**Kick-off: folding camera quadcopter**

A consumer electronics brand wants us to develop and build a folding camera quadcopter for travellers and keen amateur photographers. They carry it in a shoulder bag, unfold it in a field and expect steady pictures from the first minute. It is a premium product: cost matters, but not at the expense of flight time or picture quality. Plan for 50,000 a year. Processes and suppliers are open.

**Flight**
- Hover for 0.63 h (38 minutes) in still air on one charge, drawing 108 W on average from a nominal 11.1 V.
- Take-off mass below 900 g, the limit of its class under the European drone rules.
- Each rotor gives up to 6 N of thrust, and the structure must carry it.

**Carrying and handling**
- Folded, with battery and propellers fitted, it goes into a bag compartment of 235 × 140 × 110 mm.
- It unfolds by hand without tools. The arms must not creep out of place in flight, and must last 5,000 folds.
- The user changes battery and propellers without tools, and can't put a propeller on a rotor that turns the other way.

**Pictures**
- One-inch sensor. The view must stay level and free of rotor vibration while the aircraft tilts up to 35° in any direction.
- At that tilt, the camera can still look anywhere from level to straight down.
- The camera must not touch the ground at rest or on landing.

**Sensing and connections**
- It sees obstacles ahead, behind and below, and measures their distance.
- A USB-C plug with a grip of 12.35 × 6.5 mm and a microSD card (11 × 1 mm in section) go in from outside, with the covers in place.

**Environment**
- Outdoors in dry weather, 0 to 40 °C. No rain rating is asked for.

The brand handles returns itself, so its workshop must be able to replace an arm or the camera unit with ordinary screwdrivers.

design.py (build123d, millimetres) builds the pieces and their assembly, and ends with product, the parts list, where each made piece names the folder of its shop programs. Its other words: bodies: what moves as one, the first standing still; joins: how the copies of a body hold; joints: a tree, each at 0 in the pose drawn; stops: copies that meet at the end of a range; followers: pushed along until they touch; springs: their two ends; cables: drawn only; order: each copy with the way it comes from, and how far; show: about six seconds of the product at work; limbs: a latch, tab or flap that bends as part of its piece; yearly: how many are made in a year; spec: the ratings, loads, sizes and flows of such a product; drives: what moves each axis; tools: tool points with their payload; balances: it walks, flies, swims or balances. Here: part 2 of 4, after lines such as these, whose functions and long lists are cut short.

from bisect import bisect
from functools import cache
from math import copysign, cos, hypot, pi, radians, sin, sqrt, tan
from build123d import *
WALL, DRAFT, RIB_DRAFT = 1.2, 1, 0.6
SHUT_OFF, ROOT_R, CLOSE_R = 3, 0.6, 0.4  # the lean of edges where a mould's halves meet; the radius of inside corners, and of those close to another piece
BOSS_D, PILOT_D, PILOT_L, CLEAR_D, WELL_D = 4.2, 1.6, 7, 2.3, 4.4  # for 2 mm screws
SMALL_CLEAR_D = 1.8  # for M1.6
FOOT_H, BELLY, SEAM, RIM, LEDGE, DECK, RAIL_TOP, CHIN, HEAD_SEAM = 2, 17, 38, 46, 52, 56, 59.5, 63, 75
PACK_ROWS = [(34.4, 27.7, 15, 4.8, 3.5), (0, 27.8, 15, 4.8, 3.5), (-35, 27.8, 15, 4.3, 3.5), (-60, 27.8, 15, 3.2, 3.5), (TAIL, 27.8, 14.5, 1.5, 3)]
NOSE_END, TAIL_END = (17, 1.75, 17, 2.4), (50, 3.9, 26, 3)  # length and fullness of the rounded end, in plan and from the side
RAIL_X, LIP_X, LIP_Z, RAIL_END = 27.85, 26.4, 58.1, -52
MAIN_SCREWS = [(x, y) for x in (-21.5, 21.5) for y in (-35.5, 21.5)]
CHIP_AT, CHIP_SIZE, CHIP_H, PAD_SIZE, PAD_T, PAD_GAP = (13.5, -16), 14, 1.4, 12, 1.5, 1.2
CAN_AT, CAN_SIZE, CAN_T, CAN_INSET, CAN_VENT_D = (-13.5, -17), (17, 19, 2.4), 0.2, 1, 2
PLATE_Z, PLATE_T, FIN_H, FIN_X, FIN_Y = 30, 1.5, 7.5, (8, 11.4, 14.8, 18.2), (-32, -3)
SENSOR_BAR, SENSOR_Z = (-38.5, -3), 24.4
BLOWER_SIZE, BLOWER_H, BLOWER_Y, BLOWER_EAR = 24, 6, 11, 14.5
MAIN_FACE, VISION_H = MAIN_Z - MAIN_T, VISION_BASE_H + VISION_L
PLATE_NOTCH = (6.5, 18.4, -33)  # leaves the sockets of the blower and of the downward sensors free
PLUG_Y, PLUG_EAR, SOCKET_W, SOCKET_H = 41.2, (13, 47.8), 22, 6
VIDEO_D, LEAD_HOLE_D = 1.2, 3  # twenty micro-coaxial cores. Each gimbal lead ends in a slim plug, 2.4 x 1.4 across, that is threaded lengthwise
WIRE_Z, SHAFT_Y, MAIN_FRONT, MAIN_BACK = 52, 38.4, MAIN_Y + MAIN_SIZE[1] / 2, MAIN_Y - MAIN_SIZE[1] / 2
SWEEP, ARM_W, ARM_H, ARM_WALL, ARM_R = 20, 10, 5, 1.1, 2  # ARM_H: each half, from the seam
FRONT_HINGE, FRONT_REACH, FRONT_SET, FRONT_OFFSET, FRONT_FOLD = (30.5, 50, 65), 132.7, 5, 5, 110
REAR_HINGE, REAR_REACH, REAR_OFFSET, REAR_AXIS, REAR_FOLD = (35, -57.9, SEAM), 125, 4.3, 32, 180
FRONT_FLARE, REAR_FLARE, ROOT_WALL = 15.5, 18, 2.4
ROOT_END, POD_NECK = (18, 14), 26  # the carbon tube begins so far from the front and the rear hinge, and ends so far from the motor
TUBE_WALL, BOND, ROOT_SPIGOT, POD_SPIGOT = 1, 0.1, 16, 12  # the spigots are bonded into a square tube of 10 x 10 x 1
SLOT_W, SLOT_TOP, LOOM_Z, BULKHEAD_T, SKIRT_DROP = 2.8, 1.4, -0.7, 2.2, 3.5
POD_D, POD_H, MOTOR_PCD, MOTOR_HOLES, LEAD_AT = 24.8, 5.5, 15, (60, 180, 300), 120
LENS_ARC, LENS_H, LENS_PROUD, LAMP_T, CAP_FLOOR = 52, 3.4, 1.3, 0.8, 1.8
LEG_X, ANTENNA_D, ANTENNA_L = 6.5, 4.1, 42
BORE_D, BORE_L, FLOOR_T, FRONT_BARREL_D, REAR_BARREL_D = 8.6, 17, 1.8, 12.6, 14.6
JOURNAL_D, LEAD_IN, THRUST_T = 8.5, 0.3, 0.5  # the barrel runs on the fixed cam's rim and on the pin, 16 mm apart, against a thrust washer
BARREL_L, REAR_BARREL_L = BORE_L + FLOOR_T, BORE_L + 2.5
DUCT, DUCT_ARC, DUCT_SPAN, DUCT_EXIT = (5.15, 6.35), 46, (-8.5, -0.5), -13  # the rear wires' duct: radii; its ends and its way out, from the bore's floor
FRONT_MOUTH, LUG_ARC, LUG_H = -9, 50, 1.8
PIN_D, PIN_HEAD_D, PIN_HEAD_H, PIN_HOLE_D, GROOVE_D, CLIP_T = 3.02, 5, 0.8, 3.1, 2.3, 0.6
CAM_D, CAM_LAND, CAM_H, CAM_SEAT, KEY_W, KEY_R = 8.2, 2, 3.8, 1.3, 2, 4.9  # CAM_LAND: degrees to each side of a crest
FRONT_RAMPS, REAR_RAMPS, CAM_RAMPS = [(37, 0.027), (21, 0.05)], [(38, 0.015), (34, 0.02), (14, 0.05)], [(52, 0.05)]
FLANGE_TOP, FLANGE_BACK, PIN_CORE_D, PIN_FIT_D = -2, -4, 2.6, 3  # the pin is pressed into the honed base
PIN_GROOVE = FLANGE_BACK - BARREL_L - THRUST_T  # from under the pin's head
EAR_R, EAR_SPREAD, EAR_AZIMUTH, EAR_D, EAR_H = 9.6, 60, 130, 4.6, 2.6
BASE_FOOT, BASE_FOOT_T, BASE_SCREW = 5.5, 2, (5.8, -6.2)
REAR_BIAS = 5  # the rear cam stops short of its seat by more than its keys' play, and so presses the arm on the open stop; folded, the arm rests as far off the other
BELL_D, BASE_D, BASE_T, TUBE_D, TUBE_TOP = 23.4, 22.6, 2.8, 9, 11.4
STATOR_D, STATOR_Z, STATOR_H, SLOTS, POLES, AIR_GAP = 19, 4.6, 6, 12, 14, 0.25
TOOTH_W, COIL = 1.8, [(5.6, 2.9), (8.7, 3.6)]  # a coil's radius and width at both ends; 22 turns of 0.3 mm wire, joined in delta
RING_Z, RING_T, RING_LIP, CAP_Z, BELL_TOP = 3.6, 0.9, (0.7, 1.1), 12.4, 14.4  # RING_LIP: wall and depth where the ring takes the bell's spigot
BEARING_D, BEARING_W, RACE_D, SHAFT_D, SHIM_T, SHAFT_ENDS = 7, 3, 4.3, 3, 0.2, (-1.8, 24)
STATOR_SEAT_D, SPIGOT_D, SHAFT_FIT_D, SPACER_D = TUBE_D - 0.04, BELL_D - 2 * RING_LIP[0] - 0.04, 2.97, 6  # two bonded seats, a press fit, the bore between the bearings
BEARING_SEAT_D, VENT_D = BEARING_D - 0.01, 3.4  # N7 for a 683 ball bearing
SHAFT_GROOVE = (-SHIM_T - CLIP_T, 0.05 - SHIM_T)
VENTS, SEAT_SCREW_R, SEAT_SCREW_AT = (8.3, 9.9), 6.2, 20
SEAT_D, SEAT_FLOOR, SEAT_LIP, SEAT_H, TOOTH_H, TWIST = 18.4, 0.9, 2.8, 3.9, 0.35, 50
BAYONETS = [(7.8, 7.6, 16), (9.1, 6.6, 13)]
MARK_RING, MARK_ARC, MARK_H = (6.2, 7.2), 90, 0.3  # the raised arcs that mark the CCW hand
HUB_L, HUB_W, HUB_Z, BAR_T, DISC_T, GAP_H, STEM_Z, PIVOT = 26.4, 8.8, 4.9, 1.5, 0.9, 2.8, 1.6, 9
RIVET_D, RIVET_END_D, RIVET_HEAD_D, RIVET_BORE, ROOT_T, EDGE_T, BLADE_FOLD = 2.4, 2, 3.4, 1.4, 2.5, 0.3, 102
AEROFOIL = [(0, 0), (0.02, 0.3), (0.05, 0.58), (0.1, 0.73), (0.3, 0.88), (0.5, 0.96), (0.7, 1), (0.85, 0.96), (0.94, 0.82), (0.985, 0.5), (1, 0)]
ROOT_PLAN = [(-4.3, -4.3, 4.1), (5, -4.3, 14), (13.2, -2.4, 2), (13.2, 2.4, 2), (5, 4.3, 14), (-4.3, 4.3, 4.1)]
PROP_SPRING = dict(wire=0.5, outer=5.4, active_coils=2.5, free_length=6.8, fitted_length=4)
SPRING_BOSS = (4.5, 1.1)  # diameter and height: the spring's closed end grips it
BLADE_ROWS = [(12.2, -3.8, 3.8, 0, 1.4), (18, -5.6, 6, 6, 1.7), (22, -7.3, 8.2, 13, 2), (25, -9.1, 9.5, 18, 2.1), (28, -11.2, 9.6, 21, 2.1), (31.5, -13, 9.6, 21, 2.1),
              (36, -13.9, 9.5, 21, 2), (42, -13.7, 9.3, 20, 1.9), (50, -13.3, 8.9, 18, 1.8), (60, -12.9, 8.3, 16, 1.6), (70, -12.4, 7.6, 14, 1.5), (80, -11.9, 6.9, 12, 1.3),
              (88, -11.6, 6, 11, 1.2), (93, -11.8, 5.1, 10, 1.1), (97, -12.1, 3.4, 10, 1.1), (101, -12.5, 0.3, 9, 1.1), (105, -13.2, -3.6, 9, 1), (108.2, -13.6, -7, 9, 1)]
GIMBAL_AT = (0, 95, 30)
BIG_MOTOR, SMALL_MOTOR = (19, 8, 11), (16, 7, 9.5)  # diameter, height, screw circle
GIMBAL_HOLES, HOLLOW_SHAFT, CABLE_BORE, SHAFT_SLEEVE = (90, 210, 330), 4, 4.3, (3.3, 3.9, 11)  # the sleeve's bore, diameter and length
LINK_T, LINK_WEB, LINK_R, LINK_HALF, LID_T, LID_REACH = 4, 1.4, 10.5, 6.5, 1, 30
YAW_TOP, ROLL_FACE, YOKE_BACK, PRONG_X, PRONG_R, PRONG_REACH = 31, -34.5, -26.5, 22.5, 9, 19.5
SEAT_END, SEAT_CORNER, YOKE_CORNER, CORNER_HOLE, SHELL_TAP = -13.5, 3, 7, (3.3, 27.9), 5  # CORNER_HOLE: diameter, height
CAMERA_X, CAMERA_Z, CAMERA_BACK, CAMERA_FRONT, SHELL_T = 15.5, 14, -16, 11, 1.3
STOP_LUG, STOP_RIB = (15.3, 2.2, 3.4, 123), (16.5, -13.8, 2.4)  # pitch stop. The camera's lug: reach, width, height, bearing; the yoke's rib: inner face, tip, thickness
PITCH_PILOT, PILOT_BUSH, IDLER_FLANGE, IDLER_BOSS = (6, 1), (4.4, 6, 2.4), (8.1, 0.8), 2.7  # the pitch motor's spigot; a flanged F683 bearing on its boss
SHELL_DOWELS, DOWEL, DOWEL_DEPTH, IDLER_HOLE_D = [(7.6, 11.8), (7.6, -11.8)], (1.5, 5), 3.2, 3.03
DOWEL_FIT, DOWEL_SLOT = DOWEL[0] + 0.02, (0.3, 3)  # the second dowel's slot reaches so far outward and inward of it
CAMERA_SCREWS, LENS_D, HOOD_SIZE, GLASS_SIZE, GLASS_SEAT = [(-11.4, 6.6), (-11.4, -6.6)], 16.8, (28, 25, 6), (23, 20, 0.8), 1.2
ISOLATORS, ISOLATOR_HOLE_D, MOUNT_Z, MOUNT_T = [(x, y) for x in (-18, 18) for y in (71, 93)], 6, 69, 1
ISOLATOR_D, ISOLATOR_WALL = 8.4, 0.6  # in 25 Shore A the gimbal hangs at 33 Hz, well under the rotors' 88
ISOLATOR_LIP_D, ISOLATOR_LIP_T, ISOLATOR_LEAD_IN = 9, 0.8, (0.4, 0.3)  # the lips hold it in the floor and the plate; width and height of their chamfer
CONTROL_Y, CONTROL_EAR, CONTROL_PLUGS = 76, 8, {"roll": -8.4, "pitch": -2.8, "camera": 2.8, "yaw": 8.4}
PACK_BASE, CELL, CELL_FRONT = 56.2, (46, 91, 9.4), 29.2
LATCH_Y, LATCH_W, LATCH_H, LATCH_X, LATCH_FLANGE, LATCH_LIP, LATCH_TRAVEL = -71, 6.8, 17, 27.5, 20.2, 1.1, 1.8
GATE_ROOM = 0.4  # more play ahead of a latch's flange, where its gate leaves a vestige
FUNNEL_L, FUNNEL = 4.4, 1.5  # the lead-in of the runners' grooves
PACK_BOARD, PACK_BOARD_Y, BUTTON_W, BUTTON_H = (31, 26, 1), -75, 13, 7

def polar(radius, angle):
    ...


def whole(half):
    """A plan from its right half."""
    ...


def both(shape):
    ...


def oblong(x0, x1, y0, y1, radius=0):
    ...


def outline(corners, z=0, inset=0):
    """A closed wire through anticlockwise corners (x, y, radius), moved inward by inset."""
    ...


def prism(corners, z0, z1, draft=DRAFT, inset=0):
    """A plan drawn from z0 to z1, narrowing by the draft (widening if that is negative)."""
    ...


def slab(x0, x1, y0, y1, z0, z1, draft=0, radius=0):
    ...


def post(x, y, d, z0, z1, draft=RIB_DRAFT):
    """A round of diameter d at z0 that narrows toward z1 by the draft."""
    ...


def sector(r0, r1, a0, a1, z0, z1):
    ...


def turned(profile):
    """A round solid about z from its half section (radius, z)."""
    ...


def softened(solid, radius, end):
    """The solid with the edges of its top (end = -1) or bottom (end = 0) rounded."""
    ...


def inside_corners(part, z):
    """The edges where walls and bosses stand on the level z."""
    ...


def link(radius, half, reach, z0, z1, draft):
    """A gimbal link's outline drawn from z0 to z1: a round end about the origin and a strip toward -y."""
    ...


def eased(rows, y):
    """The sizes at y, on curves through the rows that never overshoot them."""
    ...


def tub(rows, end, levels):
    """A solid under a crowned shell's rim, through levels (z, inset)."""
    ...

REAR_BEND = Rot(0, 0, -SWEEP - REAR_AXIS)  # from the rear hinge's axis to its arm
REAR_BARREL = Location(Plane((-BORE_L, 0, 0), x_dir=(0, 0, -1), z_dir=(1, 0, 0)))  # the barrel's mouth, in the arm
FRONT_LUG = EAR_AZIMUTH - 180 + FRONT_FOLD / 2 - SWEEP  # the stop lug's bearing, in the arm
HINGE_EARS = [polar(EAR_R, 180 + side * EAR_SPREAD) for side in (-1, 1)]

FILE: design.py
def make_battery_board():
    with BuildPart() as laminate:
        with BuildSketch():
            RectangleRounded(*PACK_BOARD[:2], 1)
        extrude(amount=PACK_BOARD[2])
    return laminate.part


LAMP_PLAN = [(0.8, -9.2, 1), (5.4, -9.2, 1), (9.5, -2.6, 1), (9.5, 2.6, 1), (5.4, 9.2, 1), (0.8, 9.2, 1)]


def make_lamp_board():
    with BuildPart() as laminate:
        extrude(Face(outline(LAMP_PLAN)), LAMP_T)
        with Locations(*(polar(MOTOR_PCD / 2, angle) for angle in MOTOR_HOLES[::2])):
            Hole(1.1)
    return laminate.part


def sensor_bar(wall=0):
    return slab(wall - 4.6, 4.6 - wall, SENSOR_BAR[0] + wall, SENSOR_BAR[1] - wall, SENSOR_Z + wall, PLATE_Z + (PLATE_T + 1 if wall else 0.5), -4, 2.5 - wall)


def heat_plate_casting(stock=0):
    """The heat plate without its holes, with stock on the processor's pad."""
    top, (x, y), half = PLATE_Z + PLATE_T, CHIP_AT, PAD_SIZE / 2
    with BuildPart() as plate:
        add(slab(-24.8, 24.8, MAIN_BACK, MAIN_FRONT - 0.5, top, PLATE_Z, 3, 3))
        add(both(slab(*PLATE_NOTCH[:2], MAIN_BACK - 5, PLATE_NOTCH[2], top + 0.1, PLATE_Z - 0.1, -3, 1.5)), mode=Mode.SUBTRACT)
        add([side for at in FIN_X for side in both(slab(at - 0.9, at + 0.9, *FIN_Y, PLATE_Z + 0.1, PLATE_Z - FIN_H, 2.5))])
        add(sensor_bar())
        add(sensor_bar(PLATE_T), mode=Mode.SUBTRACT)
        add([post(*at, 5, top, MAIN_FACE, 3) for at in MAIN_SCREWS] + both(post(BLOWER_EAR, BLOWER_Y, 4.4, PLATE_Z, PLATE_Z - 3, 3)))
        add(slab(x - half - 0.1, x + half + 0.1, y - half - 0.1, y + half + 0.1, top, MAIN_FACE - CHIP_H - PAD_GAP + stock, 4, 1))
    return plate.part


def make_heat_plate():
    """Takes the processor's heat to fins in the blower's air, and holds the downward sensors on a stiff bar."""
    with BuildPart() as plate:
        add(heat_plate_casting())
        with Locations(*MAIN_SCREWS):
            Hole(1.1)
        with Locations((BLOWER_EAR, BLOWER_Y), (-BLOWER_EAR, BLOWER_Y)):
            Hole(1)
    return plate.part


def make_shield_can():
    """Folded over the radio; its four flaps are soldered to earthed lands."""
    w, length, h = CAN_SIZE
    with BuildPart() as can:
        for plane, span, flap in ((Plane.XZ, w, length), (Plane.YZ, length, w)):
            with BuildSketch(plane):
                RectangleRounded(span, 2 * h, 2 * CAN_T)
                RectangleRounded(span - 2 * CAN_T, 2 * h - 2 * CAN_T, CAN_T, mode=Mode.SUBTRACT)
                split(bisect_by=Plane.XZ, keep=Keep.BOTTOM)
            extrude(amount=flap / 2 - CAN_INSET, both=True)
        with Locations((0, 0, h)):
            Hole(CAN_VENT_D / 2)
    return can.part


# ======================================================================== Arms and their hinges

def arm_plan(rear):
    """An arm from its hinge along +x, and where its pod lies. One edge runs straight into the pod, the other flares."""
    half = ARM_W / 2
    if rear:
        x, y = REAR_REACH, -REAR_OFFSET
        return [(0, -half, 0), (x - REAR_FLARE, -half, 19), (x - 6.5, y - 10, 0), (x, y - 10, 0), (x, half, 0), (7, half, 15), (-2.5, 7.6, 1.5), (-5, 4.5, 0)], (x, y)
    x, y = FRONT_REACH, FRONT_SET + FRONT_OFFSET
    low, high = FRONT_SET - half, FRONT_SET + half
    return [(-7, -5.7, 0), (1.5, -5.7, 4), (11.5, low, 22), (x, low, 0), (x, y + 8.8, 0), (x - 8, y + 8.8, 0), (x - FRONT_FLARE, high, 16), (-7, high, 0)], (x, y)


@cache
def arm_half(rear, up, wall=0):
    """The skin of an arm above or below its seam; with a wall, the room inside."""
    corners, _ = arm_plan(rear)
    corners = [(x, y, r if r > 10 else 0) for x, y, r in corners]
    return softened(prism(corners, -up * 0.2 * bool(wall), up * (ARM_H - wall), 1.5, wall), ARM_R - wall, -1 if up > 0 else 0)


@cache
def arm_channel(rear):
    """The room inside the upper shell, open downward."""
    corners = [(x, y, r if r > 10 else 0) for x, y, r in arm_plan(rear)[0]]
    return softened(prism(corners, -ARM_H, ARM_H - ARM_WALL, RIB_DRAFT, ARM_WALL - 0.06), ARM_R - ARM_WALL, -1)


def tube_span(rear):
    return ROOT_END[rear], arm_plan(rear)[1][0] - POD_NECK


def arm_between(rear, up, x0, x1):
    return arm_half(rear, up) & slab(x0, x1, -30, 30, -9, 9)


def spigot(rear, x0, x1):
    """Stands from x0 into the tube's bore, and ends at x1 with a lead-in."""
    half, middle, way = ARM_W / 2 - TUBE_WALL - BOND, 0 if rear else FRONT_SET, copysign(1, x1 - x0)

    def section(x, inset):
        side, lean = half - inset, half * tan(radians(RIB_DRAFT))
        corners = [(side - lean, -side, 1), (side, 0, 0), (side - lean, side, 1)]
        return Location(Plane((x, middle, 0), x_dir=(0, 1, 0), z_dir=(1, 0, 0))) * outline(whole(corners))

    return Solid.make_loft([section(x0, 0), section(x1 - way, 0), section(x1, 0.4)], ruled=True)


def wire_slot(rear, x0, x1):
    middle = 0 if rear else FRONT_SET
    return slab(x0, x1, middle - SLOT_W / 2, middle + SLOT_W / 2, SLOT_TOP, -9, -RIB_DRAFT)


def root_hollows(rear):
    """The wires' way through a root, open downward, and the core that thins its web."""
    end, w = ROOT_END[rear], SLOT_W / 2
    hollows = [wire_slot(rear, end - 1.5, end + ROOT_SPIGOT + 1)]
    if rear:
        return hollows + [slab(5.8, end - 1, -w - 0.5, w - 0.1, ARM_H - ROOT_WALL, -9, -RIB_DRAFT, 1), slab(1.8, 7, -2.6, 2, -3.5, -9, -DRAFT)]
    past = FRONT_BARREL_D / 2 + w - 0.1  # the barrel's front
    plan = [(-3, past - w, 0), (6, past - w, 6), (end - 3, FRONT_SET - w, 6), (end - 1, FRONT_SET - w, 0), (end - 1, FRONT_SET + w, 0), (end - 2.6, FRONT_SET + w, 4), (6.4, past + w - 0.1, 8), (-3, past + w - 0.1, 0)]
    return hollows + [prism(plan, SLOT_TOP + 0.4, -9, -RIB_DRAFT), post(9, 1.7, 2.6, ARM_H - ROOT_WALL, -9, -RIB_DRAFT)]


def arm_root(rear):
    """The full section from the barrel to the tube, with its spigot."""
    end = ROOT_END[rear]
    with BuildPart() as root:
        add([arm_between(rear, up, -20 if rear else -1.5, end) for up in (1, -1)])
        add(spigot(rear, end, end + ROOT_SPIGOT))
    return root.part


def pod_half(up, wall=0):
    return softened(post(0, 0, POD_D - 2 * wall, -up * 0.2 * bool(wall), up * (POD_H - wall), 1.5), (0.7 if up > 0 else 2.4) - wall / 3, -1 if up > 0 else 0)


def lens_notch(play=0.1):
    half = POD_D / 2 * sin(radians(LENS_ARC / 2)) + play
    return slab(8, 15, -half, half, -play, LENS_H + play, SHUT_OFF)


def neck_room(rear):
    """The room behind a pod's bulkhead, open downward."""
    start = tube_span(rear)[1] + BULKHEAD_T
    return arm_channel(rear) & slab(start, start + 2 * POD_NECK, -30, 30, ARM_H, -9, -RIB_DRAFT)


def make_motor_pod(rear, left=False):
    """The arm's outer end: a spigot in the tube, and a flared neck that runs into the motor's seat."""
    (x, y), start = arm_plan(rear)[1], tube_span(rear)[1]
    pod, places = Pos(x, y), [polar(MOTOR_PCD / 2, angle) for angle in MOTOR_HOLES]
    with BuildPart() as end:
        add(arm_between(rear, -1, start, x))
        add([slab(start + BULKHEAD_T, x + 9, -30, 30, -SKIRT_DROP, -9, -RIB_DRAFT), post(x, y, POD_D + 0.2, 0, -9, -DRAFT)], mode=Mode.SUBTRACT)
        add([arm_between(rear, 1, start, x + 1), pod * pod_half(1), spigot(rear, start, start - POD_SPIGOT)])
        add([neck_room(rear), wire_slot(rear, start - POD_SPIGOT - 1, start + BULKHEAD_T + 1)], mode=Mode.SUBTRACT)
        add(pod * pod_half(1, WALL), mode=Mode.SUBTRACT)
        add([pod * post(u, v, 4.6, LAMP_T if u > 0 else 0, POD_H - 0.5, -RIB_DRAFT) for u, v in places])
        add([pod * post(u, v, CLEAR_D, POD_H + 0.1, -1, -RIB_DRAFT) for u, v in places], mode=Mode.SUBTRACT)
        lead = polar(MOTOR_PCD / 2, LEAD_AT if rear else -LEAD_AT)
        add([pod * post(0, 0, 7.4, 3, POD_H + 1, 0), pod * post(*lead, 3.2, 3, POD_H + 1, 0), pod * lens_notch()], mode=Mode.SUBTRACT)
        if left:
            mirror(about=Plane.XZ, mode=Mode.REPLACE)
    return end.part


def make_arm_tube(rear):
    """Stock carbon tube, cut to length; along x from its inner end."""
    start, stop = tube_span(rear)
    with BuildPart() as tube:
        with BuildSketch(Plane.YZ):
            RectangleRounded(ARM_W, 2 * ARM_H, ARM_R)
            RectangleRounded(ARM_W - 2 * TUBE_WALL, 2 * (ARM_H - TUBE_WALL), ARM_R - TUBE_WALL, mode=Mode.SUBTRACT)
        extrude(amount=stop - start)
    return tube.part


def cam_bore(key_angle):
    """The barrel's bore, with a lead-in, keyways for the sliding cam and the pin's journal in its floor."""
    keyway = oblong(-KEY_R - 0.25, KEY_R + 0.25, -KEY_W / 2 - 0.15, KEY_W / 2 + 0.15)
    keys = prism(keyway, 0, 8.5, 0.55).rotate(Axis.Z, key_angle)
    return post(0, 0, BORE_D, 0, BORE_L, 0.55) + [post(0, 0, BORE_D + 2 * LEAD_IN, 0, 2 * LEAD_IN, 45), keys, post(0, 0, PIN_HOLE_D, BORE_L - 1, BARREL_L, 0)]


def head_recess(length):
    return post(0, 0, PIN_HEAD_D + 0.3, BARREL_L, BARREL_L + length, -DRAFT)


def wire_duct(length):
    start, end = BORE_L + DUCT_SPAN[0] - 0.5, BORE_L + length
    side = [(DUCT[0], start), (DUCT[1], start), (DUCT[1] + (end - start) * tan(radians(RIB_DRAFT)), end), (DUCT[0], end)]
    return Solid.revolve(Face(Wire.make_polygon([(*polar(r, -DUCT_ARC / 2), z) for r, z in side])), DUCT_ARC, Axis.Z)


def duct_mouths():
    """The duct lies open under the root, and again inside the body, where the wires leave it well short of the steel base."""
    half = DUCT[1] * sin(radians(DUCT_ARC / 2)) + 0.1
    core = REAR_BARREL * post(0, 0, 2 * DUCT[0] - 0.1, 0, REAR_BARREL_L + 2, 0).rotate(Axis.Z, 45)
    return [slab(x0, x1, -half, half, -4, -9, -DRAFT) - core for x0, x1 in ((DUCT_EXIT, DUCT_SPAN[0]), (DUCT_SPAN[1], 3))]


def stop_lug(angle, barrel_d):
    return sector(BORE_D / 2 + (LEAD_IN + 0.05 if barrel_d < REAR_BARREL_D else 1.05), barrel_d / 2 - 0.25, angle - LUG_ARC / 2, angle + LUG_ARC / 2, -LUG_H, 0)


def make_front_arm(left=False):
    """The arm's root. It swings rearward about an upright barrel; the wires leave past the barrel's front."""
    mouth = Pos(0, 0, FRONT_MOUTH)
    with BuildPart() as arm:
        add(arm_root(False))
        add(root_hollows(False), mode=Mode.SUBTRACT)
        add([post(0, 0, FRONT_BARREL_D, 0, end) for end in (FRONT_MOUTH, FRONT_MOUTH + BARREL_L)])
        add(mouth * cam_bore(FRONT_LUG - 90), mode=Mode.SUBTRACT)
        add([mouth * stop_lug(FRONT_LUG + turn, FRONT_BARREL_D) for turn in (0, 180)])
        if left:
            mirror(about=Plane.XZ, mode=Mode.REPLACE)
    return arm.part


def make_rear_arm(left=False):
    """The arm's root. It turns half round about a level barrel along x, so that it swings down and forward; the wires pass the hull in a closed duct under the barrel's bore."""
    r = REAR_BARREL_D / 2
    with BuildPart() as arm:
        add(REAR_BEND * arm_root(True))
        add(REAR_BARREL * turned([(0, 0), (r, 0), (r, REAR_BARREL_L - 1.8), (r - 1.2, REAR_BARREL_L - 0.4), (0, REAR_BARREL_L)]).rotate(Axis.Z, 45))
        add([REAR_BARREL * cam_bore(90 + REAR_BIAS), REAR_BARREL * head_recess(14)], mode=Mode.SUBTRACT)
        add(REAR_BARREL * stop_lug(-90, REAR_BARREL_D))
        add([REAR_BEND * hollow for hollow in root_hollows(True)], mode=Mode.SUBTRACT)
        add(REAR_BARREL * wire_duct(14), mode=Mode.SUBTRACT)
        add(duct_mouths(), mode=Mode.SUBTRACT)
        if left:
            mirror(about=Plane.XZ, mode=Mode.REPLACE)
    return arm.part


def make_arm_cover(rear, left=False):
    """Closes a pod's neck from below; a pad locates it, and it carries no load."""
    (x, y), start = arm_plan(rear)[1], tube_span(rear)[1] + BULKHEAD_T + 0.1
    corners = [(u, v, r if r > 10 else 0) for u, v, r in arm_plan(rear)[0]]
    with BuildPart() as cover:
        add(arm_half(rear, -1) & slab(start, x + 9, -30, 30, -SKIRT_DROP, -9, DRAFT))
        add(prism(corners, -SKIRT_DROP, 0.5 - SKIRT_DROP, DRAFT, ARM_WALL + 0.1) & slab(start + 0.2, x + 9, -30, 30, -SKIRT_DROP, 0, DRAFT))
        add(post(x, y, POD_D + 0.2, 0, -9, -DRAFT), mode=Mode.SUBTRACT)
        if left:
            mirror(about=Plane.XZ, mode=Mode.REPLACE)
    return cover.part


def leg(wall=0):
    drop = FRONT_HINGE[2] - FOOT_H
    top, tip = oblong(-1.5, 10.4, -4, 4, 3), oblong(LEG_X - 3.2, LEG_X + 3.2, -3.2, 3.2, 3)
    return Solid.make_loft([outline(top, -POD_H + (1.6 if wall else 0.9), wall), outline(tip, wall - drop, wall)], ruled=True)


def make_pod_cap(with_leg=False):
    """Closes a pod from below; at the front it runs on as the leg that holds an antenna."""
    places = [polar(MOTOR_PCD / 2, angle) for angle in MOTOR_HOLES]
    with BuildPart() as cap:
        add([pod_half(-1), leg()] if with_leg else pod_half(-1))
        add([pod_half(-1, WALL), leg(ARM_WALL)] if with_leg else pod_half(-1, WALL), mode=Mode.SUBTRACT)
        add([post(x, y, WELL_D + 1.8, 0, -POD_H + 0.8, -RIB_DRAFT) for x, y in places])
        add([post(x, y, WELL_D - 0.2, -CAP_FLOOR, -POD_H - 1, -DRAFT) + post(x, y, CLEAR_D, -2, 1, 0) for x, y in places], mode=Mode.SUBTRACT)
    return cap.part


def make_lamp_lens():
    """Stands proud of the pod's end, and is trapped in its notch by a flange."""
    r = POD_D / 2
    with BuildPart() as lens:
        add(post(0, 0, 2 * (r + LENS_PROUD), 0, LENS_H, 3) & lens_notch(0))
        add(post(0, 0, 2 * (r - WALL - 0.15), 0, LENS_H, DRAFT) & slab(7, 15, -6.3, 6.3, 0, LENS_H, DRAFT))
        add(post(0, 0, 2 * (r - WALL - 1.2), 0, LENS_H, -DRAFT), mode=Mode.SUBTRACT)
    return lens.part


def cam_drop(ramps, angle):
    """How far a cam's face lies below its crest, at an angle from it."""
    drop, left = 0, angle - CAM_LAND
    for span, pitch in ramps:
        drop, left = drop + pitch * min(max(left, 0), span), left - span
    return drop


def cam_valleys(ramps, crest, bearing):
    """What is cut from the top of a round to leave two lobes with their crests at that height and bearing."""
    def section(turn, angle):
        return Wire.make_polygon([(*polar(r, turn + angle), z) for r, z in oblong_section(1, BORE_D / 2 + 0.3, crest - cam_drop(ramps, abs(angle)), crest + 1)])

    cuts, start = [], CAM_LAND
    for span, _ in ramps:
        cuts += [Solid.make_loft([section(turn, side * (start + span * k / 6)) for k in range(7)]) for turn in (bearing, bearing + 180) for side in (1, -1)]
        start += span
    return cuts + [sector(1, BORE_D / 2 + 0.3, turn + start, turn + 180 - start, crest - cam_drop(ramps, start), crest + 1) for turn in (bearing, bearing + 180)]


def hinge_base(barrel_d, fold, lugs, ramps, bearing, rest):
    """Flange, stop shoulders and fixed cam, common to both hinges, with stock in the pin's hole. With the arm open, the sliding cam stands rest degrees from the crest."""
    free, step, crest = (fold + LUG_ARC) / 2, 360 // lugs, CAM_SEAT + cam_drop(ramps, rest - CAM_LAND)
    with BuildPart() as base:
        with BuildSketch(Plane.XZ):
            Polygon((0, FLANGE_TOP), (JOURNAL_D / 2, FLANGE_TOP), (JOURNAL_D / 2, 1), (JOURNAL_D / 2 - 0.05, crest - LEAD_IN), (JOURNAL_D / 2 - 0.05 - LEAD_IN, crest), (0, crest), align=None)
        revolve(axis=Axis.Z)
        Hole(PIN_CORE_D / 2)
        add(cam_valleys(ramps, crest, bearing), mode=Mode.SUBTRACT)
        with BuildSketch(Plane.XY.offset(FLANGE_TOP)):
            Circle(barrel_d / 2 - 0.1)
            Circle(PIN_CORE_D / 2, mode=Mode.SUBTRACT)
        extrude(amount=FLANGE_BACK - FLANGE_TOP)
        add([sector(CAM_D / 2 - 0.5, barrel_d / 2 - 0.1, turn + free, turn + step - free, FLANGE_TOP, -0.1) for turn in range(0, 360, step)])
    return base.part


def front_base_moulding():
    with BuildPart() as base:
        add(hinge_base(FRONT_BARREL_D, FRONT_FOLD, 2, FRONT_RAMPS, 90, FRONT_FOLD / 2))
        with BuildSketch(Plane.XY.offset(FLANGE_BACK)):
            for ear in HINGE_EARS:
                SlotCenterPoint(Vector(ear) * 0.8, ear, EAR_D)
        extrude(amount=FLANGE_TOP - FLANGE_BACK)
        with BuildSketch(Plane.XY.offset(FLANGE_TOP)), Locations(*HINGE_EARS):
            Circle(EAR_D / 2 - 0.2)
        extrude(amount=FLANGE_BACK + EAR_H - FLANGE_TOP)
    return base.part


def make_front_hinge_base():
    """The crest of its cam lies halfway through the fold, so that the arm is pressed onto either stop. One tapped ear lies outboard of the pin and one inboard."""
    with BuildPart() as base:
        add(front_base_moulding())
        Hole(PIN_FIT_D / 2)
        with Locations(*HINGE_EARS):
            Hole(1)
    return base.part


def base_foot_holes():
    return [Pos(0, side * BASE_SCREW[0], BASE_SCREW[1]) * Rot(0, -90, 0) * post(0, 0, 2.2, 2, 9, 0) for side in (-1, 1)]


def rear_base_moulding():
    with BuildPart() as base:
        add(hinge_base(REAR_BARREL_D, REAR_FOLD, 1, REAR_RAMPS, 0, REAR_FOLD / 2 - REAR_BIAS))
        add(slab(-BASE_FOOT, BASE_FOOT_T - BASE_FOOT, -8.2, 8.2, -0.1, BASE_SCREW[1] - 2.4))
        fillet(base.edges().filter_by(Axis.X).group_by(Axis.Z)[0], 2)
        add(base_foot_holes(), mode=Mode.SUBTRACT)
    return base.part


def make_rear_hinge_base():
    """A foot beside the flange is screwed up against the frame."""
    with BuildPart() as base:
        add(rear_base_moulding())
        Hole(PIN_FIT_D / 2)
    return base.part


def make_hinge_cam():
    """Slides in the barrel on two keys; its lobes, along y, ride on the base's ramps."""
    with BuildPart() as cam:
        add(post(0, 0, CAM_D, CAM_H, 0))
        Hole(PIN_HOLE_D / 2)
        add([cut.mirror(Plane.XY) for cut in cam_valleys(CAM_RAMPS, 0, 90)], mode=Mode.SUBTRACT)
        with BuildSketch(Plane.XY.offset(CAM_H)):
            Rectangle(KEY_W, 2 * KEY_R)
            Circle(CAM_D / 2 - 0.5, mode=Mode.SUBTRACT)
        extrude(amount=-2.6)
    return cam.part


def pin_profile(stock=0):
    r, head_r, tip = PIN_D / 2 + stock, PIN_HEAD_D / 2, PIN_GROOVE - 1.8
    return [(0, PIN_HEAD_H), (head_r - 0.3, PIN_HEAD_H), (head_r, PIN_HEAD_H - 0.3), (head_r, 0), (r, 0), (r, tip + 0.3 + stock), (r - 0.3 - stock, tip), (0, tip)]


def make_hinge_pin():
    """Headed, hardened and ground. Pressing it home sets the spring and holds the hinge shut while the clip goes on; z = 0 under the head."""
    with BuildPart() as pin:
        with BuildSketch(Plane.XZ):
            Polygon(*pin_profile(), align=None)
        revolve(axis=Axis.Z)
        with BuildSketch(Plane.XZ):
            Polygon(*oblong_section(GROOVE_D / 2, PIN_D, PIN_GROOVE - CLIP_T - 0.05, PIN_GROOVE), align=None)
        revolve(axis=Axis.Z, mode=Mode.SUBTRACT)
    return pin.part


def oblong_section(r0, r1, z0, z1):
    return [(r0, z0), (r1, z0), (r1, z1), (r0, z1)]


def make_spring(sizes):
    with BuildPart() as spring:
        with BuildSketch():
            Circle(sizes["outer"] / 2)
            Circle(sizes["outer"] / 2 - sizes["wire"], mode=Mode.SUBTRACT)
        extrude(amount=sizes["fitted_length"])
    return spring.part


# ======================================================================== Rotor motors

def base_vents():
    """For the leads and for air."""
    return [post(*polar(MOTOR_PCD / 2, angle - 60), VENT_D, 0, BASE_T, -3) for angle in MOTOR_HOLES]


def make_motor_base():
    """The stator is bonded on its tube, and a bearing sits in each end of it."""
    r, seat, neck = STATOR_SEAT_D / 2, BEARING_SEAT_D / 2, SPACER_D / 2
    with BuildPart() as base:
        with BuildSketch(Plane.XZ):
            Polygon((seat + 0.2, 0), (BASE_D / 2, 0), (BASE_D / 2 - 0.15, BASE_T), (5.3, BASE_T), (5.2, STATOR_Z), (r, STATOR_Z), (r, TUBE_TOP - 0.3), (r - 0.3, TUBE_TOP), (seat + 0.2, TUBE_TOP),
                    (seat, TUBE_TOP - 0.2), (seat, TUBE_TOP - BEARING_W), (neck, TUBE_TOP - BEARING_W), (neck, BEARING_W), (seat, BEARING_W), (seat, 0.2), align=None)
        revolve(axis=Axis.Z)
        with Locations(*(polar(MOTOR_PCD / 2, angle) for angle in MOTOR_HOLES)):
            Hole(1)
        add(base_vents(), mode=Mode.SUBTRACT)
    return base.part


def bell_vents():
    return [sector(*VENTS, angle - 18, angle + 18, CAP_Z - 2, BELL_TOP + 1) for angle in range(0, 360, 60)]


def make_motor_bell():
    """Carries shaft, magnet ring and propeller seat; slots at its rim let the air through.

    The shaft is pressed in against a stop in the tool. The finished rotor is balanced to G2.5 with epoxy putty inside the rim.
    """
    r, spigot, bore = BELL_D / 2, SPIGOT_D / 2, SHAFT_FIT_D / 2
    with BuildPart() as bell:
        with BuildSketch(Plane.XZ):
            Polygon((bore, TUBE_TOP), (RACE_D / 2, TUBE_TOP), (RACE_D / 2, TUBE_TOP + 0.4), (3.4, CAP_Z), (spigot - 1, CAP_Z), (spigot - 0.9, CAP_Z - 1), (spigot, CAP_Z - 1), (spigot, CAP_Z), (r, CAP_Z),
                    (r, BELL_TOP - 0.5), (r - 0.5, BELL_TOP), (bore, BELL_TOP), align=None)
        revolve(axis=Axis.Z)
        add(bell_vents(), mode=Mode.SUBTRACT)
        with PolarLocations(SEAT_SCREW_R, 2):
            Hole(0.8)
    return bell.part


def make_motor_shaft():
    r, (low, high) = SHAFT_D / 2, SHAFT_ENDS
    with BuildPart() as shaft:
        with BuildSketch(Plane.XZ):
            Polygon((0, low), (r - 0.3, low), (r, low + 0.3), (r, high - 0.3), (r - 0.3, high), (0, high), align=None)
        revolve(axis=Axis.Z)
        with BuildSketch(Plane.XZ):
            Polygon(*oblong_section(GROOVE_D / 2, SHAFT_D, *SHAFT_GROOVE), align=None)
        revolve(axis=Axis.Z, mode=Mode.SUBTRACT)
    return shaft.part


def make_stator_stack():
    with BuildPart() as stack:
        with BuildSketch(Plane.XY.offset(STATOR_Z)):
            Circle(STATOR_D / 2)
            Circle(STATOR_D / 2 - 0.6, mode=Mode.SUBTRACT)
            with PolarLocations(STATOR_D / 2, SLOTS, 180 / SLOTS):
                Rectangle(2, 1.1, mode=Mode.SUBTRACT)
            with PolarLocations(7, SLOTS):
                Rectangle(4.2, TOOTH_W)
            Circle(5.5)
            Circle(TUBE_D / 2, mode=Mode.SUBTRACT)
        extrude(amount=STATOR_H)
    return stack.part


def make_stator_windings():
    with BuildPart() as windings:
        for radius, width in COIL:
            with BuildSketch(Plane.YZ.offset(radius)), Locations((0, STATOR_Z + STATOR_H / 2)):
                RectangleRounded(width, STATOR_H + 2, 1.1)
        coil = loft(mode=Mode.PRIVATE) - slab(0, STATOR_D / 2, -TOOTH_W / 2, TOOTH_W / 2, STATOR_Z, STATOR_Z + STATOR_H)
        add([coil.rotate(Axis.Z, 360 * k / SLOTS) for k in range(SLOTS)])
        with BuildSketch(Plane.XZ):
            Polygon(*oblong_section(5.45, 6.2, STATOR_Z - 0.9, STATOR_Z - 0.3), align=None)
        revolve(axis=Axis.Z)  # the links from coil to coil
    return windings.part


def make_magnet_ring():
    inside = BELL_D / 2 - RING_T
    with BuildPart() as ring:
        with BuildSketch(Plane.XZ):
            Polygon(*oblong_section(inside, BELL_D / 2, RING_Z, CAP_Z), align=None)
        revolve(axis=Axis.Z)
        add(post(0, 0, BELL_D - 2 * RING_LIP[0], CAP_Z - RING_LIP[1], CAP_Z, 0), mode=Mode.SUBTRACT)
        add([sector(STATOR_D / 2 + AIR_GAP, inside + 0.1, 360 * k / POLES + 2, 360 * k / POLES + 23, STATOR_Z - 0.3, STATOR_Z + STATOR_H + 0.3) for k in range(POLES)])
    return ring.part


# ======================================================================== Propellers

def seat_windows(clockwise, z0, z1):
    """The openings in a seat's floor, under its lips."""
    stem_d, lug_r, half = BAYONETS[clockwise]
    return [sector(stem_d / 2 + 0.15, lug_r + 0.35, turn + 89.5 - half, turn + 104.5 + half, z0, z1) for turn in (0, 180)]


def make_prop_seat(clockwise=False):
    """Bayonet socket: the hub's lugs pass a tooth and rise under the lips, and a wall drives them."""
    stem_d, lug_r, half = BAYONETS[clockwise]
    rim, lip, wall, tooth = SEAT_D / 2 - 0.6, stem_d / 2 + 0.25, 89.5 - half, 90.5 + half
    boss_d, boss_h = SPRING_BOSS
    with BuildPart() as seat:
        add(post(0, 0, SEAT_D, 0, SEAT_H, 2))
        add(post(0, 0, 2 * lug_r + 0.6, SEAT_FLOOR, SEAT_H + 1, -DRAFT), mode=Mode.SUBTRACT)
        add([post(*polar(SEAT_SCREW_R, SEAT_SCREW_AT + turn), 3.3, SEAT_FLOOR, SEAT_H + 1, -DRAFT) for turn in (0, 180)], mode=Mode.SUBTRACT)
        add(seat_windows(clockwise, -1, SEAT_FLOOR + 0.1), mode=Mode.SUBTRACT)
        for turn in (0, 180):
            add([sector(lip, rim, turn + wall - 14, turn + wall, 0.4, SEAT_H), sector(lip, rim, turn + wall, turn + tooth + 13, SEAT_LIP, SEAT_H)])
            add(sector(lip, rim, turn + tooth, turn + tooth + 13, SEAT_LIP - TOOTH_H, SEAT_LIP))
        add(turned([(0, 0), (boss_d / 2, 0), (boss_d / 2, SEAT_FLOOR + boss_h - 0.3), (boss_d / 2 - 0.2, SEAT_FLOOR + boss_h), (0, SEAT_FLOOR + boss_h)]))
        Hole(SHAFT_D / 2 + 0.05)
        with PolarLocations(SEAT_SCREW_R, 2, SEAT_SCREW_AT):
            Hole(SMALL_CLEAR_D / 2)
        if clockwise:
            mirror(about=Plane.XZ, mode=Mode.REPLACE)
    return seat.part

def hub_bar(z, hole):
    with BuildPart() as bar:
        with BuildSketch(Plane.XY.offset(z)):
            SlotOverall(HUB_L, HUB_W)
        extrude(amount=BAR_T)
        with GridLocations(2 * PIVOT, 0, 2, 1):
            Hole(hole / 2)
    return bar.part


def make_prop_hub(clockwise=False):
    """Lower bar of the hub on a disc, with the post that stops the folded blades and, the bayonet stem of its hand."""
    (stem_d, lug_r, half), top, pocket = BAYONETS[clockwise], HUB_Z + BAR_T, PROP_SPRING["outer"] + 0.5
    with BuildPart() as hub:
        add(post(0, 0, SEAT_D, HUB_Z, HUB_Z + DISC_T, 3) - slab(-15, 15, -2, 2, 0, top))
        add(hub_bar(HUB_Z, RIVET_END_D + 0.1))
        add(post(0, 0, stem_d, HUB_Z, STEM_Z))
        add(slab(-4.2, 4.2, -3.2, 3.2, top, top + GAP_H, DRAFT, 1.5))
        add([sector(stem_d / 2 - 0.5, lug_r, angle - half, angle + half, STEM_Z, SEAT_LIP) for angle in (90, 270)])
        if not clockwise:
            add([sector(*MARK_RING, angle - MARK_ARC / 2, angle + MARK_ARC / 2, HUB_Z + DISC_T, HUB_Z + DISC_T + MARK_H) for angle in (90, 270)])
        add([post(0, 0, pocket, STEM_Z, SEAT_FLOOR + PROP_SPRING["fitted_length"], DRAFT), post(0, 0, pocket + 2 * LEAD_IN, STEM_Z, STEM_Z + 2 * LEAD_IN, 45)], mode=Mode.SUBTRACT)
        add(post(0, 0, SHAFT_D + 0.1, HUB_Z - 1, top + GAP_H, -RIB_DRAFT), mode=Mode.SUBTRACT)
    return hub.part


def make_hub_bar():
    """Upper bar of the hub; the shaft's end shows in its middle."""
    with BuildPart() as bar:
        add(hub_bar(0, RIVET_D + 0.1))
        chamfer(bar.faces().sort_by(Axis.Z)[-1].outer_wire().edges(), 0.4)
        Hole(SHAFT_D / 2 + 0.1)
    return bar.part


def rivet_profile():
    """Head, blade journal and shoulder, down to the underside of the hub."""
    r, end, shoulder = RIVET_D / 2, RIVET_END_D / 2, -BAR_T - GAP_H
    return [(0, 0.6), (0.9, 0.55), (RIVET_HEAD_D / 2, 0.3), (RIVET_HEAD_D / 2, 0), (r, 0), (r, shoulder), (end, shoulder), (end, shoulder - BAR_T)]


def make_blade_rivet():
    """A shoulder rivet as set, with its hollow end rolled over under the hub; z = 0 under the head."""
    end = rivet_profile()[-1][1]
    with BuildPart() as rivet:
        with BuildSketch(Plane.XZ):
            Polygon(*rivet_profile(), (1.45, end), (1.35, end - 0.35), (RIVET_BORE / 2, end - 0.35), (RIVET_BORE / 2, end + 0.3), (0, end + 0.6), align=None)
        revolve(axis=Axis.Z)
    return rivet.part


def blade_rows():
    """Sections at even steps along the blade."""
    first, last = BLADE_ROWS[0][0], BLADE_ROWS[-1][0]
    return [(radius, *eased(BLADE_ROWS, radius)) for radius in (first + (last - first) * k / 26 for k in range(27))]


def blade_line(row, t):
    """The point of a section's camber line at t, from trailing edge (0) to leading edge (1), about the blade's pivot."""
    radius, trailing, leading, pitch, _ = row
    y = trailing + (leading - trailing) * t
    middle = (trailing + leading) / 2 * min(max((radius - 60) / 48, 0), 1)
    return Vector(radius - PIVOT, y, (y - middle) * tan(radians(pitch)) + (leading - trailing) * min(pitch / 60, 0.14) * (t * (1 - t) - 0.25))


def make_blade(clockwise=False):
    """A twisted, cambered aerofoil with a round nose, a thin trailing edge and a swept tip, on a flat root. Blades are paired by mass, to 5 mg."""
    sections = []
    for row in blade_rows():
        upper, lower = ([blade_line(row, t) + Vector(0, 0, side * (EDGE_T + (row[4] - EDGE_T) * full) / 2) for t, full in AEROFOIL] for side in (1, -1))
        faces = [Edge.make_spline(points, parameters=[1 - sqrt(1 - t) for t, _ in AEROFOIL]) for points in (upper, lower)]
        sections.append(Wire([faces[0], Edge.make_line(upper[-1], lower[-1]), faces[1], Edge.make_line(lower[0], upper[0])]))
    with BuildPart() as blade:
        add(Solid.make_loft(sections))
        extrude(Face(outline(ROOT_PLAN, -ROOT_T / 2)), ROOT_T)
        Hole(RIVET_D / 2 + 0.05)
        if clockwise:
            mirror(about=Plane.XZ, mode=Mode.REPLACE)
    return blade.part


# ======================================================================== Gimbal

ROLL_SEAT = Location(Plane((0, ROLL_FACE, 0), x_dir=(-1, 0, 0), z_dir=(0, 1, 0)))  # z toward the camera, y up
PITCH_SEAT = Location(Plane((PRONG_X, 0, 0), x_dir=(0, 0, 1), z_dir=(-1, 0, 0)))  # z toward the camera, y forward
YAW_SEAT = Location(Plane((0, 0, MOUNT_Z - GIMBAL_AT[2]), x_dir=(-1, 0, 0), z_dir=(0, 0, -1)))  # z down, y forward
CAMERA_SIDE = Location(Plane.YZ)  # z to the right, x forward
MOUNT_PLAN = [(23, 66, 4), (23, 76, 4), (13.5, 78, 2), (13.5, 86, 2), (23, 88, 4), (23, 98, 4), (10, 99, 2), (5, 104.5, 4)]


def motor_screws(motor):
    return [polar(motor[2] / 2, angle) for angle in GIMBAL_HOLES]


def motor_holes(motor, z0, z1):
    return [post(x, y, SMALL_CLEAR_D, z0, z1, 0) for x, y in motor_screws(motor)]


ROLL_LEADS, PITCH_LEADS = polar(5.2, 30), polar(5.6, 270)  # where the leads reach each stator's back
PLATE_SCREWS = [(CONTROL_EAR, CONTROL_Y), (-CONTROL_EAR, CONTROL_Y), *((x, GIMBAL_AT[1] + y) for x, y in motor_screws(BIG_MOTOR))]


def make_gimbal_plate():
    with BuildPart() as plate:
        extrude(Face(outline(whole(MOUNT_PLAN))), MOUNT_T)
        for d, places in ((ISOLATOR_HOLE_D, ISOLATORS), (CABLE_BORE, [GIMBAL_AT[:2]]), (SMALL_CLEAR_D, PLATE_SCREWS)):
            with Locations(*places):
                Hole(d / 2)
    return plate.part


def isolator_form(wall=0):
    """The isolator's outside, or with a wall its hollow; z = 0 under the head's floor."""
    neck, low, high = ISOLATOR_HOLE_D / 2, WALL, MOUNT_Z - CHIN
    top, root = high + MOUNT_T, neck - wall if wall else neck + 0.35
    lip, foot, head = ISOLATOR_LIP_D / 2, -ISOLATOR_LIP_T, top + ISOLATOR_LIP_T
    lead_w, lead_h = ISOLATOR_LEAD_IN
    with BuildPart() as form:
        with BuildSketch(Plane.XZ):
            with BuildLine():
                if wall:
                    Polyline((root, low), (root, foot), (0, foot), (0, head), (root, head), (root, high))
                else:
                    Polyline((root, low), (neck, low), (neck, 0), (lip, 0), (lip, foot + lead_h), (lip - lead_w, foot), (0, foot),
                             (0, head), (lip - lead_w, head), (lip, head - lead_h), (lip, top), (neck, top), (neck, high), (root, high))
                ThreePointArc((root, high), (ISOLATOR_D / 2 - wall, (low + high) / 2), (root, low))
            make_face()
        revolve(axis=Axis.Z)
    return form.part


def make_isolator():
    """A thin-walled silicone ball with a groove at each end, for the head's floor and the gimbal plate."""
    with BuildPart() as isolator:
        add(isolator_form())
        add(isolator_form(ISOLATOR_WALL), mode=Mode.SUBTRACT)
    return isolator.part


def yaw_channels():
    """Hollows for screw heads and cable: under the top leg, and behind the upright one."""
    low = YAW_TOP - LINK_T
    top = link(LINK_R - 1.5, LINK_HALF - 1.5, LID_REACH - 1, low - 0.1, YAW_TOP - LINK_WEB, 3) + post(0, 0, CABLE_BORE, low, YAW_TOP + 1, 0)
    back = link(LINK_R - 1.5, LINK_HALF - 1.5, LID_REACH - 1, -LINK_T - 0.1, -LINK_WEB, 3).rotate(Axis.Z, 180) + post(0, 0, CABLE_BORE, -LINK_T, 1, 0)
    return top, ROLL_SEAT * back


def yaw_arm_casting():
    low = YAW_TOP - LINK_T
    with BuildPart() as arm:
        add(link(LINK_R, LINK_HALF, 2 - ROLL_FACE, low, YAW_TOP, 2))
        add(ROLL_SEAT * link(LINK_R, LINK_HALF, YAW_TOP, 0, -LINK_T, 2).rotate(Axis.Z, 180))
        gusset = Face(Wire.make_polygon([(-7, y, z) for y, z in ((ROLL_FACE, LINK_R), (ROLL_FACE + 1.2, low - 4), (ROLL_FACE + 4, low), (ROLL_FACE, low))]))
        add(Solid.extrude(gusset, (14, 0, 0)) & slab(0.1 - LINK_HALF, LINK_HALF - 0.1, -45, 0, low, 0, 2))
        add(yaw_channels(), mode=Mode.SUBTRACT)
    return arm.part


def make_yaw_arm():
    """Hangs from the yaw motor and reaches back and down to the roll motor."""
    with BuildPart() as arm:
        add(yaw_arm_casting())
        add([*motor_holes(BIG_MOTOR, YAW_TOP - LINK_T, YAW_TOP + 1), *(ROLL_SEAT * hole for hole in motor_holes(BIG_MOTOR, -LINK_T, 0.1))], mode=Mode.SUBTRACT)
        add(ROLL_SEAT * post(0, CORNER_HOLE[1], CORNER_HOLE[0], -LINK_T, 8, 0), mode=Mode.SUBTRACT)  # the cable's way round the corner
        add(ROLL_SEAT * post(*ROLL_LEADS, LEAD_HOLE_D, -LINK_T, 0.1, 0), mode=Mode.SUBTRACT)
    return arm.part


def prong_channel():
    return PITCH_SEAT * link(PRONG_R - 1.4, LINK_HALF - 1.5, PRONG_REACH - 1, -LINK_T - 0.1, -LINK_WEB, 3)


def fork_opening():
    return prism(whole([(PRONG_X - 0.9, YOKE_BACK + LINK_T, 3), (PRONG_X - 0.15, 20, 0)]), -21, 21, 0)


def yoke_casting():
    """The roll yoke before its seats are cut."""
    outer = PRONG_X + LINK_T
    along = Location(Plane((0, YOKE_BACK, 0), x_dir=(-1, 0, 0), z_dir=(0, 1, 0)))
    with BuildPart() as yoke:
        add(both(PITCH_SEAT * link(PRONG_R, LINK_HALF, -YOKE_BACK - 0.5, 1.6, -LINK_T, 2)))
        add(along * (post(0, 0, 2 * LINK_R, 0, LINK_T, 2) + slab(-outer + 2, outer - 2, -LINK_HALF - 0.1, LINK_HALF + 0.1, 0, LINK_T + 3.5, 2)))
        add(prism(oblong(-outer, outer, YOKE_BACK, 30, YOKE_CORNER), -15, 15, 0), mode=Mode.INTERSECT)
        add(fork_opening(), mode=Mode.SUBTRACT)
        add([*both(prong_channel()), *(PITCH_SEAT * post(0, y, d, -LINK_T, 2, 0) for y, d in ((0, CABLE_BORE), (3.7 - PRONG_REACH, LEAD_HOLE_D + 0.6)))], mode=Mode.SUBTRACT)
        add((PITCH_SEAT * post(0, 0, BEARING_D + 3, -LINK_WEB + 0.1, -IDLER_BOSS, 3)).mirror(Plane.YZ))  # boss for the idler bearing
        add(along * slab(9.6, 12, -1.2, 1.2, LINK_T - 0.1, LINK_T + 2.7, 3))  # meets the lens hood past the downward end of the pitch
        face, tip, thickness = STOP_RIB
        add(along * slab(face, PRONG_X + 0.5, -thickness / 2, thickness / 2, tip - YOKE_BACK, LINK_T - 0.1, -2))  # meets the camera's lug past the upward end
        groove = post(0, 0, 2 * LINK_R - 3, LINK_T + 0.1, LINK_WEB, 3) + slab(-18, 0, -1.4, 1.4, LINK_T + 0.1, LINK_WEB + 0.6, 3)
        add(along * (groove + post(0, 0, CABLE_BORE, -1, LINK_T, 0)), mode=Mode.SUBTRACT)
    return yoke.part


def make_roll_yoke():
    """A fork on the roll motor: the pitch motor sits on its right prong, the idler bearing in its left. Both seats are reamed in one jig."""
    with BuildPart() as yoke:
        add(yoke_casting())
        add(slab(-PRONG_X, PRONG_X, SEAT_END, 20, -15, 15, 0, SEAT_CORNER), mode=Mode.SUBTRACT)
        add([PITCH_SEAT * hole for hole in (*motor_holes(SMALL_MOTOR, -LINK_T, 1), post(*PITCH_LEADS, LEAD_HOLE_D, -LINK_T, 1, 0), post(0, 0, PILOT_BUSH[1] - 0.01, -LINK_T, 1, 0))], mode=Mode.SUBTRACT)
        add([ROLL_SEAT * hole for hole in motor_holes(BIG_MOTOR, BIG_MOTOR[1] - 1, BIG_MOTOR[1] + LINK_T)], mode=Mode.SUBTRACT)
        add((PITCH_SEAT * post(0, 0, BEARING_SEAT_D, -LINK_T - 1, 1, 0)).mirror(Plane.YZ), mode=Mode.SUBTRACT)
    return yoke.part


def make_link_cover(radius, reach):
    """The lid over a link's cable channel; a rim locates it."""
    with BuildPart() as cover:
        add(link(radius - 0.2, LINK_HALF - 0.2, reach, 0, LID_T, 10))
        add(sector(radius - 2.5, radius - 1.65, -30, 210, -0.5, 0))
    return cover.part


def camera_half(side, wall=0):
    plan = [(CAMERA_BACK, -CAMERA_Z, 8), (CAMERA_FRONT, -CAMERA_Z, 2.6), (CAMERA_FRONT, CAMERA_Z, 2.6), (CAMERA_BACK, CAMERA_Z, 8)]
    return softened(prism(plan, -side * 0.2 * bool(wall), side * (CAMERA_X - wall), 1.2 + 0.5 * bool(wall), wall), 2.1 - wall, -1 if side > 0 else 0)


def lens_opening():
    return Pos(CAMERA_FRONT - 3, 0, 0) * Rot(0, 90, 0) * post(0, 0, LENS_D + 0.1, 0, 5, 0)


def shell_boss(side, x, y, half):
    """A screw boss that fills a rear corner of the shell."""
    corner = slab(CAMERA_BACK - 4, x + half, y - copysign(half, y), copysign(CAMERA_Z + 4, y), 0, side * (CAMERA_X - 1), -2, half)
    return corner & camera_half(side, SHELL_T / 2)


def shell_seats(side):
    """Ribs that seat the module's square body and take its heat, and the bosses for the dowels."""
    ribs = [slab(-6.05, -3.4, way * 10.2, way * 18, 0, side * (CAMERA_X - 1), -1) for way in (1, -1)]
    pads = [slab(x - 1.7, CAMERA_FRONT + 4, copysign(10.2, y), copysign(18, y), 0, side * (CAMERA_X - 1), -1.5, 1) for x, y in SHELL_DOWELS]
    return [each & camera_half(side, SHELL_T / 2) for each in ribs + pads]


def shell_screws():
    return [(y, -x) for x, y in motor_screws(SMALL_MOTOR)]


def right_shell_casting():
    with BuildPart() as shell:
        add(camera_half(1))
        add([camera_half(1, SHELL_T), lens_opening(), post(0, 0, CABLE_BORE, 10, 20, 0)], mode=Mode.SUBTRACT)
        add([shell_boss(1, x, y, 2.5) for x, y in CAMERA_SCREWS] + shell_seats(1))
    return shell.part


def make_camera_shell_right():
    """Centred on the pitch motor's spigot and screwed to it from inside; z points to the right and x forward."""
    with BuildPart() as shell:
        add(right_shell_casting())
        add([post(x, y, 2, -1, SHELL_TAP + 0.6, 0) for x, y in CAMERA_SCREWS] + [post(x, y, SMALL_CLEAR_D, 10, 20, 0) for x, y in shell_screws()], mode=Mode.SUBTRACT)
        add([post(0, 0, PITCH_PILOT[0], 10, 20, 0), *(post(x, y, DOWEL[0] - 0.01, -1, DOWEL_DEPTH, 0) for x, y in SHELL_DOWELS)], mode=Mode.SUBTRACT)
    return shell.part


def left_shell_casting():
    end, (reach, width, height, bearing) = 0.3 - PRONG_X, STOP_LUG
    with BuildPart() as shell:
        add([camera_half(-1), post(0, 0, SMALL_MOTOR[0], 0.5 - CAMERA_X, end, 2)])
        add(slab(0, reach, -width / 2, width / 2, -CAMERA_X - height, SHELL_T - CAMERA_X, -2, 0.6).rotate(Axis.Z, bearing))  # the pitch stop's lug
        add([camera_half(-1, SHELL_T), lens_opening(), post(0, 0, SMALL_MOTOR[0] - 2 * SHELL_T, 2 - CAMERA_X, end + SHELL_T, 4)], mode=Mode.SUBTRACT)
        add([post(0, 0, 6.4, end + 1, end + 5, 4), post(0, 0, RACE_D, end + 1, end - 0.2, 0)])
        add([shell_boss(-1, x, y, WELL_D / 2 + 1) for x, y in CAMERA_SCREWS] + shell_seats(-1))
        add([post(x, y, WELL_D - 0.3, -2, -CAMERA_X - 1, -2) for x, y in CAMERA_SCREWS], mode=Mode.SUBTRACT)
    return shell.part


def make_camera_shell_left():
    """Located on two dowels, by a hole and a slot that points at it. The idler pin slips into its hollow trunnion, and is bonded there as it stands."""
    with BuildPart() as shell:
        add(left_shell_casting())
        add([post(0, 0, IDLER_HOLE_D, -PRONG_X - 1, 6 - PRONG_X, 0), *(post(x, y, 2.2, -3, 1, 0) for x, y in CAMERA_SCREWS)], mode=Mode.SUBTRACT)
        add(post(*SHELL_DOWELS[0], DOWEL_FIT, 1, -DOWEL_DEPTH, 0), mode=Mode.SUBTRACT)
        (x, y), (outward, inward) = SHELL_DOWELS[1], DOWEL_SLOT
        with BuildSketch(), Locations((x, y + (inward - outward) / 2)):
            SlotCenterToCenter(inward + outward, DOWEL_FIT, rotation=90)
        extrude(amount=-DOWEL_DEPTH, mode=Mode.SUBTRACT)
    return shell.part


def make_lens_hood():
    """Bonded across the seam of the shells and round the lens; holds the cover glass. z points forward."""
    w, h, length = HOOD_SIZE
    with BuildPart() as hood:
        with BuildSketch():
            RectangleRounded(w, h, 5)
        extrude(amount=length, taper=DRAFT)
        with BuildSketch():
            RectangleRounded(w - 2 * WALL, h - 2 * WALL, 5 - WALL)
        extrude(amount=length - GLASS_SEAT - WALL, taper=DRAFT, mode=Mode.SUBTRACT)
        fillet(inside_corners(hood.part, length - GLASS_SEAT - WALL), ROOT_R)
        with BuildSketch(Plane.XY.offset(length)):
            RectangleRounded(GLASS_SIZE[0] + 0.2, GLASS_SIZE[1] + 0.2, 3.6)
        extrude(amount=-GLASS_SEAT, mode=Mode.SUBTRACT)
        Hole(LENS_D / 2 + 0.05)
    return hood.part


# ======================================================================== Battery

PACK_FLOOR = PACK_BASE + WALL
LATCH_Z = PACK_FLOOR + 0.2 + LATCH_H / 2
LATCH_BACK = LATCH_FLANGE - WALL - LATCH_TRAVEL


@cache
def pack_tub(wall=0):
    return tub(PACK_ROWS, TAIL_END, [(PACK_BASE + wall, 0.35 + wall), (HEAD_SEAM + 0.3 * bool(wall), wall)])


def pack_grooves(reach=32):
    """The tracks for the frame's lips, which flare at the front."""
    def section(y, flare):
        return Plane.XZ * outline(oblong(LIP_X - 0.3 - flare, reach, LIP_Z - 0.15 - 0.85 * flare, RAIL_TOP + 0.2 + flare, CLOSE_R), -y)

    front = PACK_ROWS[0][0]
    return both(Solid.make_loft([section(-75, 0), section(front - FUNNEL_L, 0), section(front + 0.1, FUNNEL), section(front + 6, FUNNEL)], ruled=True))


def tray_notches():
    """Open to the seam: the latches' guides and the windows of socket and button."""
    w, pocket, top = LATCH_W / 2, LATCH_W / 2 + LATCH_LIP + 0.2, HEAD_SEAM + 1
    guide = slab(LATCH_FLANGE - 1, 32, LATCH_Y - w - 0.1, LATCH_Y + w + 0.1, PACK_FLOOR, top, -RIB_DRAFT)
    return [*both(guide + slab(LATCH_BACK, LATCH_FLANGE, LATCH_Y - pocket, LATCH_Y + pocket + GATE_ROOM, PACK_FLOOR, top, -RIB_DRAFT)),
            slab(-SOCKET_W / 2 - 0.05, SOCKET_W / 2 + 0.05, 32, 36, HEAD_SEAM - SOCKET_H, top, -SHUT_OFF),
            slab(-BUTTON_W / 2 - 0.1, BUTTON_W / 2 + 0.1, -85, -79, HEAD_SEAM - BUTTON_H, top, -SHUT_OFF)]
